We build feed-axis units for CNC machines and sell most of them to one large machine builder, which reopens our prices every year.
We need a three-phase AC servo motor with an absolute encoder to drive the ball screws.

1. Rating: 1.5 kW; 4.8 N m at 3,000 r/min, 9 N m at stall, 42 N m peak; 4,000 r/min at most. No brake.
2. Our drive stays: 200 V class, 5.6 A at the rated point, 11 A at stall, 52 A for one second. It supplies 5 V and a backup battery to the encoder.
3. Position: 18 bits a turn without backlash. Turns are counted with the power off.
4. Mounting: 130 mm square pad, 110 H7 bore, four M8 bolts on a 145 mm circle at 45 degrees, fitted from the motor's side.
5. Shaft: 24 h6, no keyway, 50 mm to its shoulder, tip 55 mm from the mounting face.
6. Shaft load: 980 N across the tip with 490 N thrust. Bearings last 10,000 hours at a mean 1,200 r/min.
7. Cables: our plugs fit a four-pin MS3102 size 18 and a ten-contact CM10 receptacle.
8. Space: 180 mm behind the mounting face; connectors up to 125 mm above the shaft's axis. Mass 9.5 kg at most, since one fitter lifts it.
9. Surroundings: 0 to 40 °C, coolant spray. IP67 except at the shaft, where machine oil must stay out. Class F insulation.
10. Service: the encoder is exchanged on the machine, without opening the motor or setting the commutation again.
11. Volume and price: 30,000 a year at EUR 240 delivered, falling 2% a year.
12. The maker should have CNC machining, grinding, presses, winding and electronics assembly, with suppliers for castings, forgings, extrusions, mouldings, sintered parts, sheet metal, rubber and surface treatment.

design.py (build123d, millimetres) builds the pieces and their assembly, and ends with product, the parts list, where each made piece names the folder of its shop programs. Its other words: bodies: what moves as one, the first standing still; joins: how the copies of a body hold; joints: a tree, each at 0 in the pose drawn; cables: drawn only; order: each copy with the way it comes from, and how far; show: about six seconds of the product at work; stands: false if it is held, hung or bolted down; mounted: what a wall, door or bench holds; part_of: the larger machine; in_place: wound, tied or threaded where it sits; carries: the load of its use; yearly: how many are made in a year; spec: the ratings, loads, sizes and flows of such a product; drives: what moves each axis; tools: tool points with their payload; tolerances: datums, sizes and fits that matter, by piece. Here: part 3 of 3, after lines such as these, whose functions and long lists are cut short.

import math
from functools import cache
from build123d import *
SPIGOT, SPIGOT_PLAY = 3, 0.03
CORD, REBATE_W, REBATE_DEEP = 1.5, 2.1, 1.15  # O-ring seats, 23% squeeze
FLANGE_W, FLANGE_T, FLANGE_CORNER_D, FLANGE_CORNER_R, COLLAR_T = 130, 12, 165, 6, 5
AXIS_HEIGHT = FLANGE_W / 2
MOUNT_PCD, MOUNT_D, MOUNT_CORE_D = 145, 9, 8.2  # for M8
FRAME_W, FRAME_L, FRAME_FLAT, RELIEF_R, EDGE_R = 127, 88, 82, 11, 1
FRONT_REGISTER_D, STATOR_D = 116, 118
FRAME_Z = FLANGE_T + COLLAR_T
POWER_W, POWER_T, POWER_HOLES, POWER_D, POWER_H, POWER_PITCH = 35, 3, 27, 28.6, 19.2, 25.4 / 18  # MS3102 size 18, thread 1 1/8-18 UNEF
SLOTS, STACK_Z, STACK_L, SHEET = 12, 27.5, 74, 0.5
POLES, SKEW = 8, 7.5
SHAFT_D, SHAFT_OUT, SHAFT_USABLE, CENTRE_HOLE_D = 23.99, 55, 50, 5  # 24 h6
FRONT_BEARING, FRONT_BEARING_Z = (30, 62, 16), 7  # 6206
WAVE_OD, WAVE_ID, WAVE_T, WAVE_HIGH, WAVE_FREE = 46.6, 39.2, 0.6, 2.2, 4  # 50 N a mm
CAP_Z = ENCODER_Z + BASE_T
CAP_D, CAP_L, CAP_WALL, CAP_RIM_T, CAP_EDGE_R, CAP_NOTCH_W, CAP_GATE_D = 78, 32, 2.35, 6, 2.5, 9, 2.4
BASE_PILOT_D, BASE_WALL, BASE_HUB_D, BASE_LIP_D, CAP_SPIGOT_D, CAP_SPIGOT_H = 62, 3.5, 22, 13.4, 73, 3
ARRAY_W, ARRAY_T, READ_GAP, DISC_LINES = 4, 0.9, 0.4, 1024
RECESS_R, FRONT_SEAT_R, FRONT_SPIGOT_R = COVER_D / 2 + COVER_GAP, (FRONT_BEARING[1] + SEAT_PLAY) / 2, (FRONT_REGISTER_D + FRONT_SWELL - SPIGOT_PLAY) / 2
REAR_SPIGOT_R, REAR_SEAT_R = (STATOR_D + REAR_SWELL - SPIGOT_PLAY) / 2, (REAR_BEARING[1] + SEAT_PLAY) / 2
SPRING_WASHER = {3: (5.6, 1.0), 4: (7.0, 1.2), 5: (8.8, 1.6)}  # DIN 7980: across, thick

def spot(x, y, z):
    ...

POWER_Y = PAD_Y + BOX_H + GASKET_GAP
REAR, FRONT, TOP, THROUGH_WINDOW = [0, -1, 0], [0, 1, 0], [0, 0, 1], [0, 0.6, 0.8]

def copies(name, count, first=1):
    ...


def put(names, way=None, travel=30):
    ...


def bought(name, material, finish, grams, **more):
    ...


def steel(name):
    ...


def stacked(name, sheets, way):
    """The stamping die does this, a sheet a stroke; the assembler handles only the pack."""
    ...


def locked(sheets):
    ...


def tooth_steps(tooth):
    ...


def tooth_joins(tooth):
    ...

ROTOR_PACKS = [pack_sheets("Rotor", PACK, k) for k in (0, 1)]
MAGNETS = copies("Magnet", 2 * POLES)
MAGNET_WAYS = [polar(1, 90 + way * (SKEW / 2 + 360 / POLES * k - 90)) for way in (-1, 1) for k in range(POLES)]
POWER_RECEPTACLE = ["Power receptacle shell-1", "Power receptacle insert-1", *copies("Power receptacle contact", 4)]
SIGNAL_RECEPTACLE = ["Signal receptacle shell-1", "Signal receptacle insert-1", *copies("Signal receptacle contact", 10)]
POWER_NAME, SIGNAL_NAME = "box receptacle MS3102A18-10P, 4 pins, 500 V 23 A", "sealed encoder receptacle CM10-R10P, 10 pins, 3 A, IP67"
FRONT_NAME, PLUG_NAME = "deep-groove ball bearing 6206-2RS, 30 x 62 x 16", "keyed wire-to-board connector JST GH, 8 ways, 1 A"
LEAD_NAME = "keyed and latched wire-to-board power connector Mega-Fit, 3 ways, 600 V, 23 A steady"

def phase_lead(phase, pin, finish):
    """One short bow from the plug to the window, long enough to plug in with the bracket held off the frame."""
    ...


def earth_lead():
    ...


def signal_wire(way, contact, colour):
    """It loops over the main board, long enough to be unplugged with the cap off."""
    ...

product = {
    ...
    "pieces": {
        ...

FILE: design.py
        "Wave washer": bought(f"wave spring washer for bearing 6204, 46.6 x 39.2 x 0.6, free height {WAVE_FREE}, 90 N at {WAVE_HIGH}", "spring steel", "bright steel", 2.3, flexible=True),
        "Oil seal": bought("rotary shaft seal 30 x 45 x 7, type AS, fkm", "rubber", "black rubber", 13),
        "Spigot O-ring": {"bought": f"ORING {FRONT_BEARING[1]}x{CORD}"},
        "Front O-ring": {"bought": f"ORING {FRONT_REGISTER_D}x{CORD}"},
        "Rear O-ring": {"bought": f"ORING {STATOR_D}x{CORD}"},
        "Cap O-ring": {"bought": f"ORING {CAP_SPIGOT_D}x{CORD}"},
        "Power receptacle shell": bought(POWER_NAME, "aluminium", "black paint", 16),
        "Power receptacle insert": bought(POWER_NAME, "bakelite", "black plastic", 5),
        "Power receptacle contact": bought(POWER_NAME, "brass", "silver", 1.3),
        "Power gasket": bought("flange gasket for shell size 18, 1 mm, nbr", "rubber NBR", "black rubber", 0.8),
        "Signal receptacle shell": bought(SIGNAL_NAME, "zinc", "nickel", 8),
        "Signal receptacle insert": bought(SIGNAL_NAME, "PBT-GF30", "black plastic", 0.4),
        "Signal receptacle contact": bought(SIGNAL_NAME, "brass", "gold", 0.07),
        "Signal gasket": bought("flange gasket for CM10, 0.5 mm, nbr", "rubber NBR", "black rubber", 0.25),
        "Earth lug": bought("stamped crimp eyelet DIN 46234 4-2.5, for M4 and 2.5 mm2 of wire", "copper, tinned", "tin", 0.7),
        "Lead socket": bought(LEAD_NAME, "PA6-GF30 V0", "black plastic", 2.4),
        "Lead plug": bought(LEAD_NAME, "PA6-GF30 V0", "black plastic", 3),
        "Code disc": bought(f"glass code disc 46 x 12 x 1, nonius tracks, {DISC_LINES} lines", "glass", "clear", 3.9),
        "Photodiode array": bought(f"phased photodiode array for {DISC_LINES} nonius lines, with slit mask and amplifiers, optical QFN 4 x 4", "epoxy", "black plastic", 0.04),
        "Turn magnet": bought("ferrite disc magnet 8 x 3, magnetised across", "ferrite", "dark grey", 0.7),
        "Encoder LED": bought("point-source encoder LED with collimating lens, TO-46, 850 nm, 20 mA, leads cropped", "steel", "nickel", 0.3),
        "Pin header": bought("board stacker 1x8, 1.27 mm pitch, 3.7 mm high with 3 mm posts", "brass pins in nylon", "black plastic", 0.3),
        "Socket strip": bought("socket strip 1x8, 1.27 mm pitch, 4.3 mm high", "brass contacts in nylon", "black plastic", 0.2),
        "Board socket": bought(PLUG_NAME, "PA6", "#efe8d2 plastic", 0.2),
        "Harness plug": bought(PLUG_NAME, "PA6", "white plastic", 0.2),
        "Flange screw": steel("ISO4762 M5x20"),
        "Bracket screw": steel("ISO4762 M5x40"),
        # The cover stands off the flange, so its screws are tightened crosswise to 0.8 N m and no more.
        "Cover screw": steel("ISO4762 M4x10"),  # these and the boards' screws go in with threadlocker
        "Encoder screw": steel("ISO4762 M4x14"),
        "Box screw": steel("ISO4762 M3x10"),
        "Receptacle screw": steel("ISO4762 M3x10"),
        "Earth screw": steel("ISO7045 M4x8"),
        "Cap screw": steel("ISO7045 M3x12"),
        "Board screw": steel("ISO7045 M2.5x16"),
        "Detector screw": steel("ISO7045 M2x5"),
        "Signal screw": steel("TAPPING 2.2x6.5"),
        "Washer M3": steel("ISO7089 M3"),
        **{f"Spring washer M{m}": bought(f"spring lock washer M{m}, DIN 7980, square section, {m + 0.1} x {across:g} x {thick:g}", "zinc steel", "zinc steel", grams)
           for (m, (across, thick)), grams in zip(SPRING_WASHER.items(), (0.11, 0.2, 0.42))},
    },
    "bodies": {
        "housing": ["Front flange-1"],
        "rotor": ["Shaft-1", "Key-1", *ROTOR_PACKS[0], *ROTOR_PACKS[1], *copies("Balance plate", 2), *MAGNETS, "Magnet wrap-1", "Front bearing inner ring-1", "Rear bearing inner ring-1", "Circlip-1",
                  *copies("Coupling hub", 2), "Coupling slider-1", "Encoder shaft-1", *copies("Encoder bearing inner ring", 2), "Bearing shim-1", "Code disc-1", "Turn magnet-1"],
    },
    "joins": [
        *[join for tooth in range(SLOTS) for join in tooth_joins(tooth)],
        # Once the frame has cooled on the stator, the pin is sealed with wicking anaerobic compound.
        ["Stator pin-1", "Frame-1", "press"], ["Potting-1", "Frame-1", "glue"], ["Lead socket-1", "Connection board-1", "solder"],
        *[join for sheets, plate in zip(ROTOR_PACKS, copies("Balance plate", 2)) for join in (*locked(sheets), [sheets[-1], plate, "glue"])],
        *[[plate, "Shaft-1", "glue"] for plate in copies("Balance plate", 2)],  # the keyed packs between them are bonded to the shaft too
        *[[magnet, "Magnet wrap-1", "glue"] for magnet in MAGNETS],
        *[[magnet, f"Balance plate-{1 + k // POLES}", "glue"] for k, magnet in enumerate(MAGNETS)],  # the main bond is the magnet's whole back, on its seat of sheets
        ["Key-1", "Shaft-1", "press"], ["Front bearing inner ring-1", "Shaft-1", "press"], ["Rear bearing inner ring-1", "Shaft-1", "press"], ["Circlip-1", "Shaft-1", "snap"],
        ["Oil seal-1", "Bearing cover-1", "press"], ["Coupling hub-1", "Shaft-1", "press"], ["Coupling hub-2", "Encoder shaft-1", "press"],
        *[[inner, "Encoder shaft-1", "press"] for inner in copies("Encoder bearing inner ring", 2)],
        # Retaining compound keeps these outer rings from creeping when the aluminium is hot; the encoder's sets while the washer holds its rings apart.
        ["Front bearing outer ring-1", "Front flange-1", "glue"], *[[outer, "Encoder base-1", "glue"] for outer in copies("Encoder bearing outer ring", 2)],
        ["Code disc-1", "Encoder shaft-1", "glue"], ["Turn magnet-1", "Encoder shaft-1", "glue"],
        *[[part, "Detector board-1", "solder"] for part in ("Pin header-1", "Photodiode array-1")], *[[part, "Main board-1", "solder"] for part in ("Socket strip-1", "Encoder LED-1", "Board socket-1")],
        # As the receptacles are sold, their contacts are moulded into the inserts, and these are locked and sealed in the shells
        *[[part, insert, "press"] for shell, insert, *contacts in (POWER_RECEPTACLE, SIGNAL_RECEPTACLE) for part in (shell, *contacts)],
        ["Encoder label-1", "Encoder cap-1", "glue"], *[[film, "Frame-1", "glue"] for film in copies("Frame label", 2)],
    ],
    "joints": [{"name": "shaft", "type": "hinge", "on": "housing", "moves": "rotor", "at": spot(0, 0, FRONT_BEARING_Z + FRONT_BEARING[2] / 2), "axis": FRONT}],
    # 4.8 N m at 3,000 r/min, 9 N m at stall, 42 N m peak. 4,000 r/min at most; the drive weakens the field from about 3,200.
    "drives": [{"joint": "shaft", "by": ["Coil-1", "Magnet-1"], "rated": 4.8, "peak": 42, "speed": 4000 * 6, "brake": False}],
    "tools": [{"on": "Shaft-1", "at": spot(0, 0, -SHAFT_OUT), "payload_kg": 100}],
    # Power: the drive's 200 V three-phase output, 5.6 A rated, 11 A at stall, 52 A peak for a second; pins A, B, C -> 2 mm2 leads -> keyed plug -> connection board -> four coils a phase, in star.
    # Earth: pin D -> 2 mm2 lead -> lug under its own screw, on a bare spot face in the rear bracket.
    # Encoder: the drive's 5 V, 0.2 A, and its 3.6 V backup battery -> signal receptacle -> eight wires (5 V, ground, battery, shield, request pair, data pair) -> main board, with a TVS array on each pair;
    # its 3.3 V regulator feeds the controller and, through the pin header, the detector board. There is no brake, fuse or stop button: the drive limits the current and cuts the torque.
    "cables": [
        phase_lead("U", "A", "red plastic"), phase_lead("V", "B", "white plastic"), phase_lead("W", "C", "black plastic"), earth_lead(),
        *[signal_wire(way, contact, colour) for way, (contact, colour) in enumerate(zip((6, 2, 9, 5, 1, 4, 0, 3), ("red", "black", "orange", "grey", "yellow", "green", "blue", "white")))],
    ],
    "order": [
        put("Frame-1"), put("Stator pin-1", TOP, 15),
        {"group": "stator", "steps": [
            *[{"group": f"tooth {tooth + 1}", "steps": tooth_steps(tooth)} for tooth in range(SLOTS)],
            put("@tooth 1"), *[put(f"@tooth {tooth + 1}", REAR, 103) for tooth in range(1, SLOTS)]]},
        put("@stator", REAR, 108), {"put": ["Potting-1"], "in_place": "poured"},
        {"group": "link", "steps": [put("Connection board-1"), put(["Lead socket-1", "Lead plug-1"], REAR)]},
        put("@link", REAR, 15),
        {"group": "end shield", "steps": [put("Front flange-1"), put(["Front bearing inner ring-1", "Front bearing outer ring-1"], FRONT)]},
        {"group": "cover", "steps": [put("Bearing cover-1"), put("Oil seal-1", FRONT, 15)]},
        stacked("front pack", ROTOR_PACKS[0], REAR), stacked("rear pack", ROTOR_PACKS[1], FRONT),
        {"group": "rotor", "steps": [
            put("Shaft-1"), put("Balance plate-1", REAR, 108), put("Key-1", TOP, 15), put("@front pack", REAR, 108), put("@rear pack", REAR, 108), put("Balance plate-2", REAR),
            *[put(magnet, [x, 0, y], 15) for magnet, (x, y) in zip(MAGNETS, MAGNET_WAYS)], {"put": ["Magnet wrap-1"], "in_place": "wound"},
            put(["Rear bearing inner ring-1", "Rear bearing outer ring-1"], REAR), put("Coupling hub-1", REAR, 15),
            put("@end shield", FRONT, 90), put("Circlip-1", FRONT, 70), put("Spigot O-ring-1", FRONT, 70), put("@cover", FRONT, 70), put(copies("Cover screw", 4), FRONT)]},
        put("Front O-ring-1", FRONT, 15), put("@rotor", FRONT, 128),
        put(copies("Spring washer M5", 4), FRONT), put(copies("Flange screw", 4), FRONT),
        # The receptacle comes with its four leads, plug and lug; these drop through box and window while the bracket lies open on the bench.
        {"group": "bracket", "steps": [
            put("Rear bracket-1"), put("Box gasket-1", TOP), put("Connector box-1", TOP), put(copies("Spring washer M3", 4, 5), TOP), put(copies("Box screw", 4), TOP),
            put("Power gasket-1", TOP), put(POWER_RECEPTACLE, TOP), put(copies("Spring washer M3", 4, 9), TOP), put(copies("Receptacle screw", 4), TOP),
            put("Earth lug-1", FRONT), put("Spring washer M4-5", FRONT), put("Earth screw-1", FRONT), put("Wave washer-1", FRONT)]},
        put("Rear O-ring-1", REAR), put("@bracket", REAR, 50), put(copies("Spring washer M5", 4, 5), REAR), put(copies("Bracket screw", 4), REAR, 50),
        {"group": "cap", "steps": [put("Encoder cap-1"), put("Signal gasket-1", TOP), put(SIGNAL_RECEPTACLE, TOP), put(copies("Signal screw", 4), TOP)]},
        {"group": "detector", "steps": [put("Detector board-1"), put(["Photodiode array-1", "Pin header-1"], REAR)]},
        {"group": "electronics", "steps": [put("Main board-1"), put(["Encoder LED-1", "Socket strip-1"], FRONT), put(["Board socket-1", "Harness plug-1"], REAR)]},
        # Each bearing is pressed on by its inner ring, and the spindle then slides into the base; the hub is pressed with the shaft's other end on the anvil.
        {"group": "spindle", "steps": [
            put("Encoder shaft-1"), put(["Encoder bearing inner ring-2", "Encoder bearing outer ring-2"], FRONT), put("Bearing shim-1", FRONT), put("Preload washer-1", FRONT),
            put(["Encoder bearing inner ring-1", "Encoder bearing outer ring-1"], FRONT)]},
        # Before the cap goes on, the detector is trimmed and the encoder's zero is stored with its dogs on the mark, so that any encoder suits any motor.
        {"group": "encoder", "steps": [
            put("Encoder base-1"), put("@spindle", REAR), put("Coupling hub-2", FRONT),
            put("@detector", REAR), put(copies("Detector screw", 2), REAR), put("Code disc-1", REAR), put("Turn magnet-1", REAR),
            put("Holder ring-1", REAR), put("@electronics", REAR), put(copies("Board screw", 4), REAR),
            put("Cap O-ring-1", REAR), put("@cap", REAR, 40), put(copies("Washer M3", 4), REAR), put(copies("Spring washer M3", 4), REAR), put(copies("Cap screw", 4), REAR)]},
        put("Coupling slider-1", REAR), put("Spigot O-ring-2", REAR), put("@encoder", REAR, 40), put(copies("Spring washer M4", 4), REAR), put(copies("Encoder screw", 4), REAR),
        put("Encoder label-1", REAR), put("Frame label-1", [-1, 0, 0]), put("Frame label-2", [1, 0, 0]),
    ],
    "show": [{"move": {"shaft": 90}, "seconds": 0.8}, {"move": {"shaft": 180}, "seconds": 0.8}, {"move": {"shaft": 1080}, "seconds": 2.6, "steady": True}, {"move": {"shaft": 0}, "seconds": 1.8}],
    "carries": [{"on": ["Shaft-1"], "newtons": 980}],
    # The stator's seat keeps its grip when hot, and the spigots centre the rotor in it.
    "tolerances": {
        "Frame": {"features": [{"at": [STATOR_D / 2, 0, FRAME_L / 2], "size": "H7"}, {"at": [FRONT_REGISTER_D / 2, 0, SPIGOT], "size": "H7"}]},
        "Front flange": {"features": [{"at": [FRONT_SPIGOT_R, 0, FRAME_Z + SPIGOT / 2], "size": "js7"}]},
        "Rear bracket": {"features": [{"at": [REAR_SPIGOT_R, 0, -SPIGOT / 2], "size": "js7"}]},
    },
    "stands": False, "mounted": ["Front flange-1"], "part_of": "feed axis of a CNC machine",
    "spec": {
        "size": [FLANGE_W, SHAFT_OUT + CAP_Z + CAP_L, AXIS_HEIGHT + POWER_Y + POWER_T + POWER_H], "grams": 8900, "volts": 200, "watts": 1500, "ip": 67,
        "mates": [["Front flange-1", f"PCD {MOUNT_PCD}"]],
        "loads": [{"on": "Shaft-1", "newtons": 980, "way": [0, 0, -1], "at": spot(0, 0, -SHAFT_OUT)}, {"on": "Shaft-1", "newtons": 490, "way": REAR, "at": spot(0, 0, -SHAFT_OUT)},
                  {"joint": "shaft", "newton_metres": 42}],
    },
}
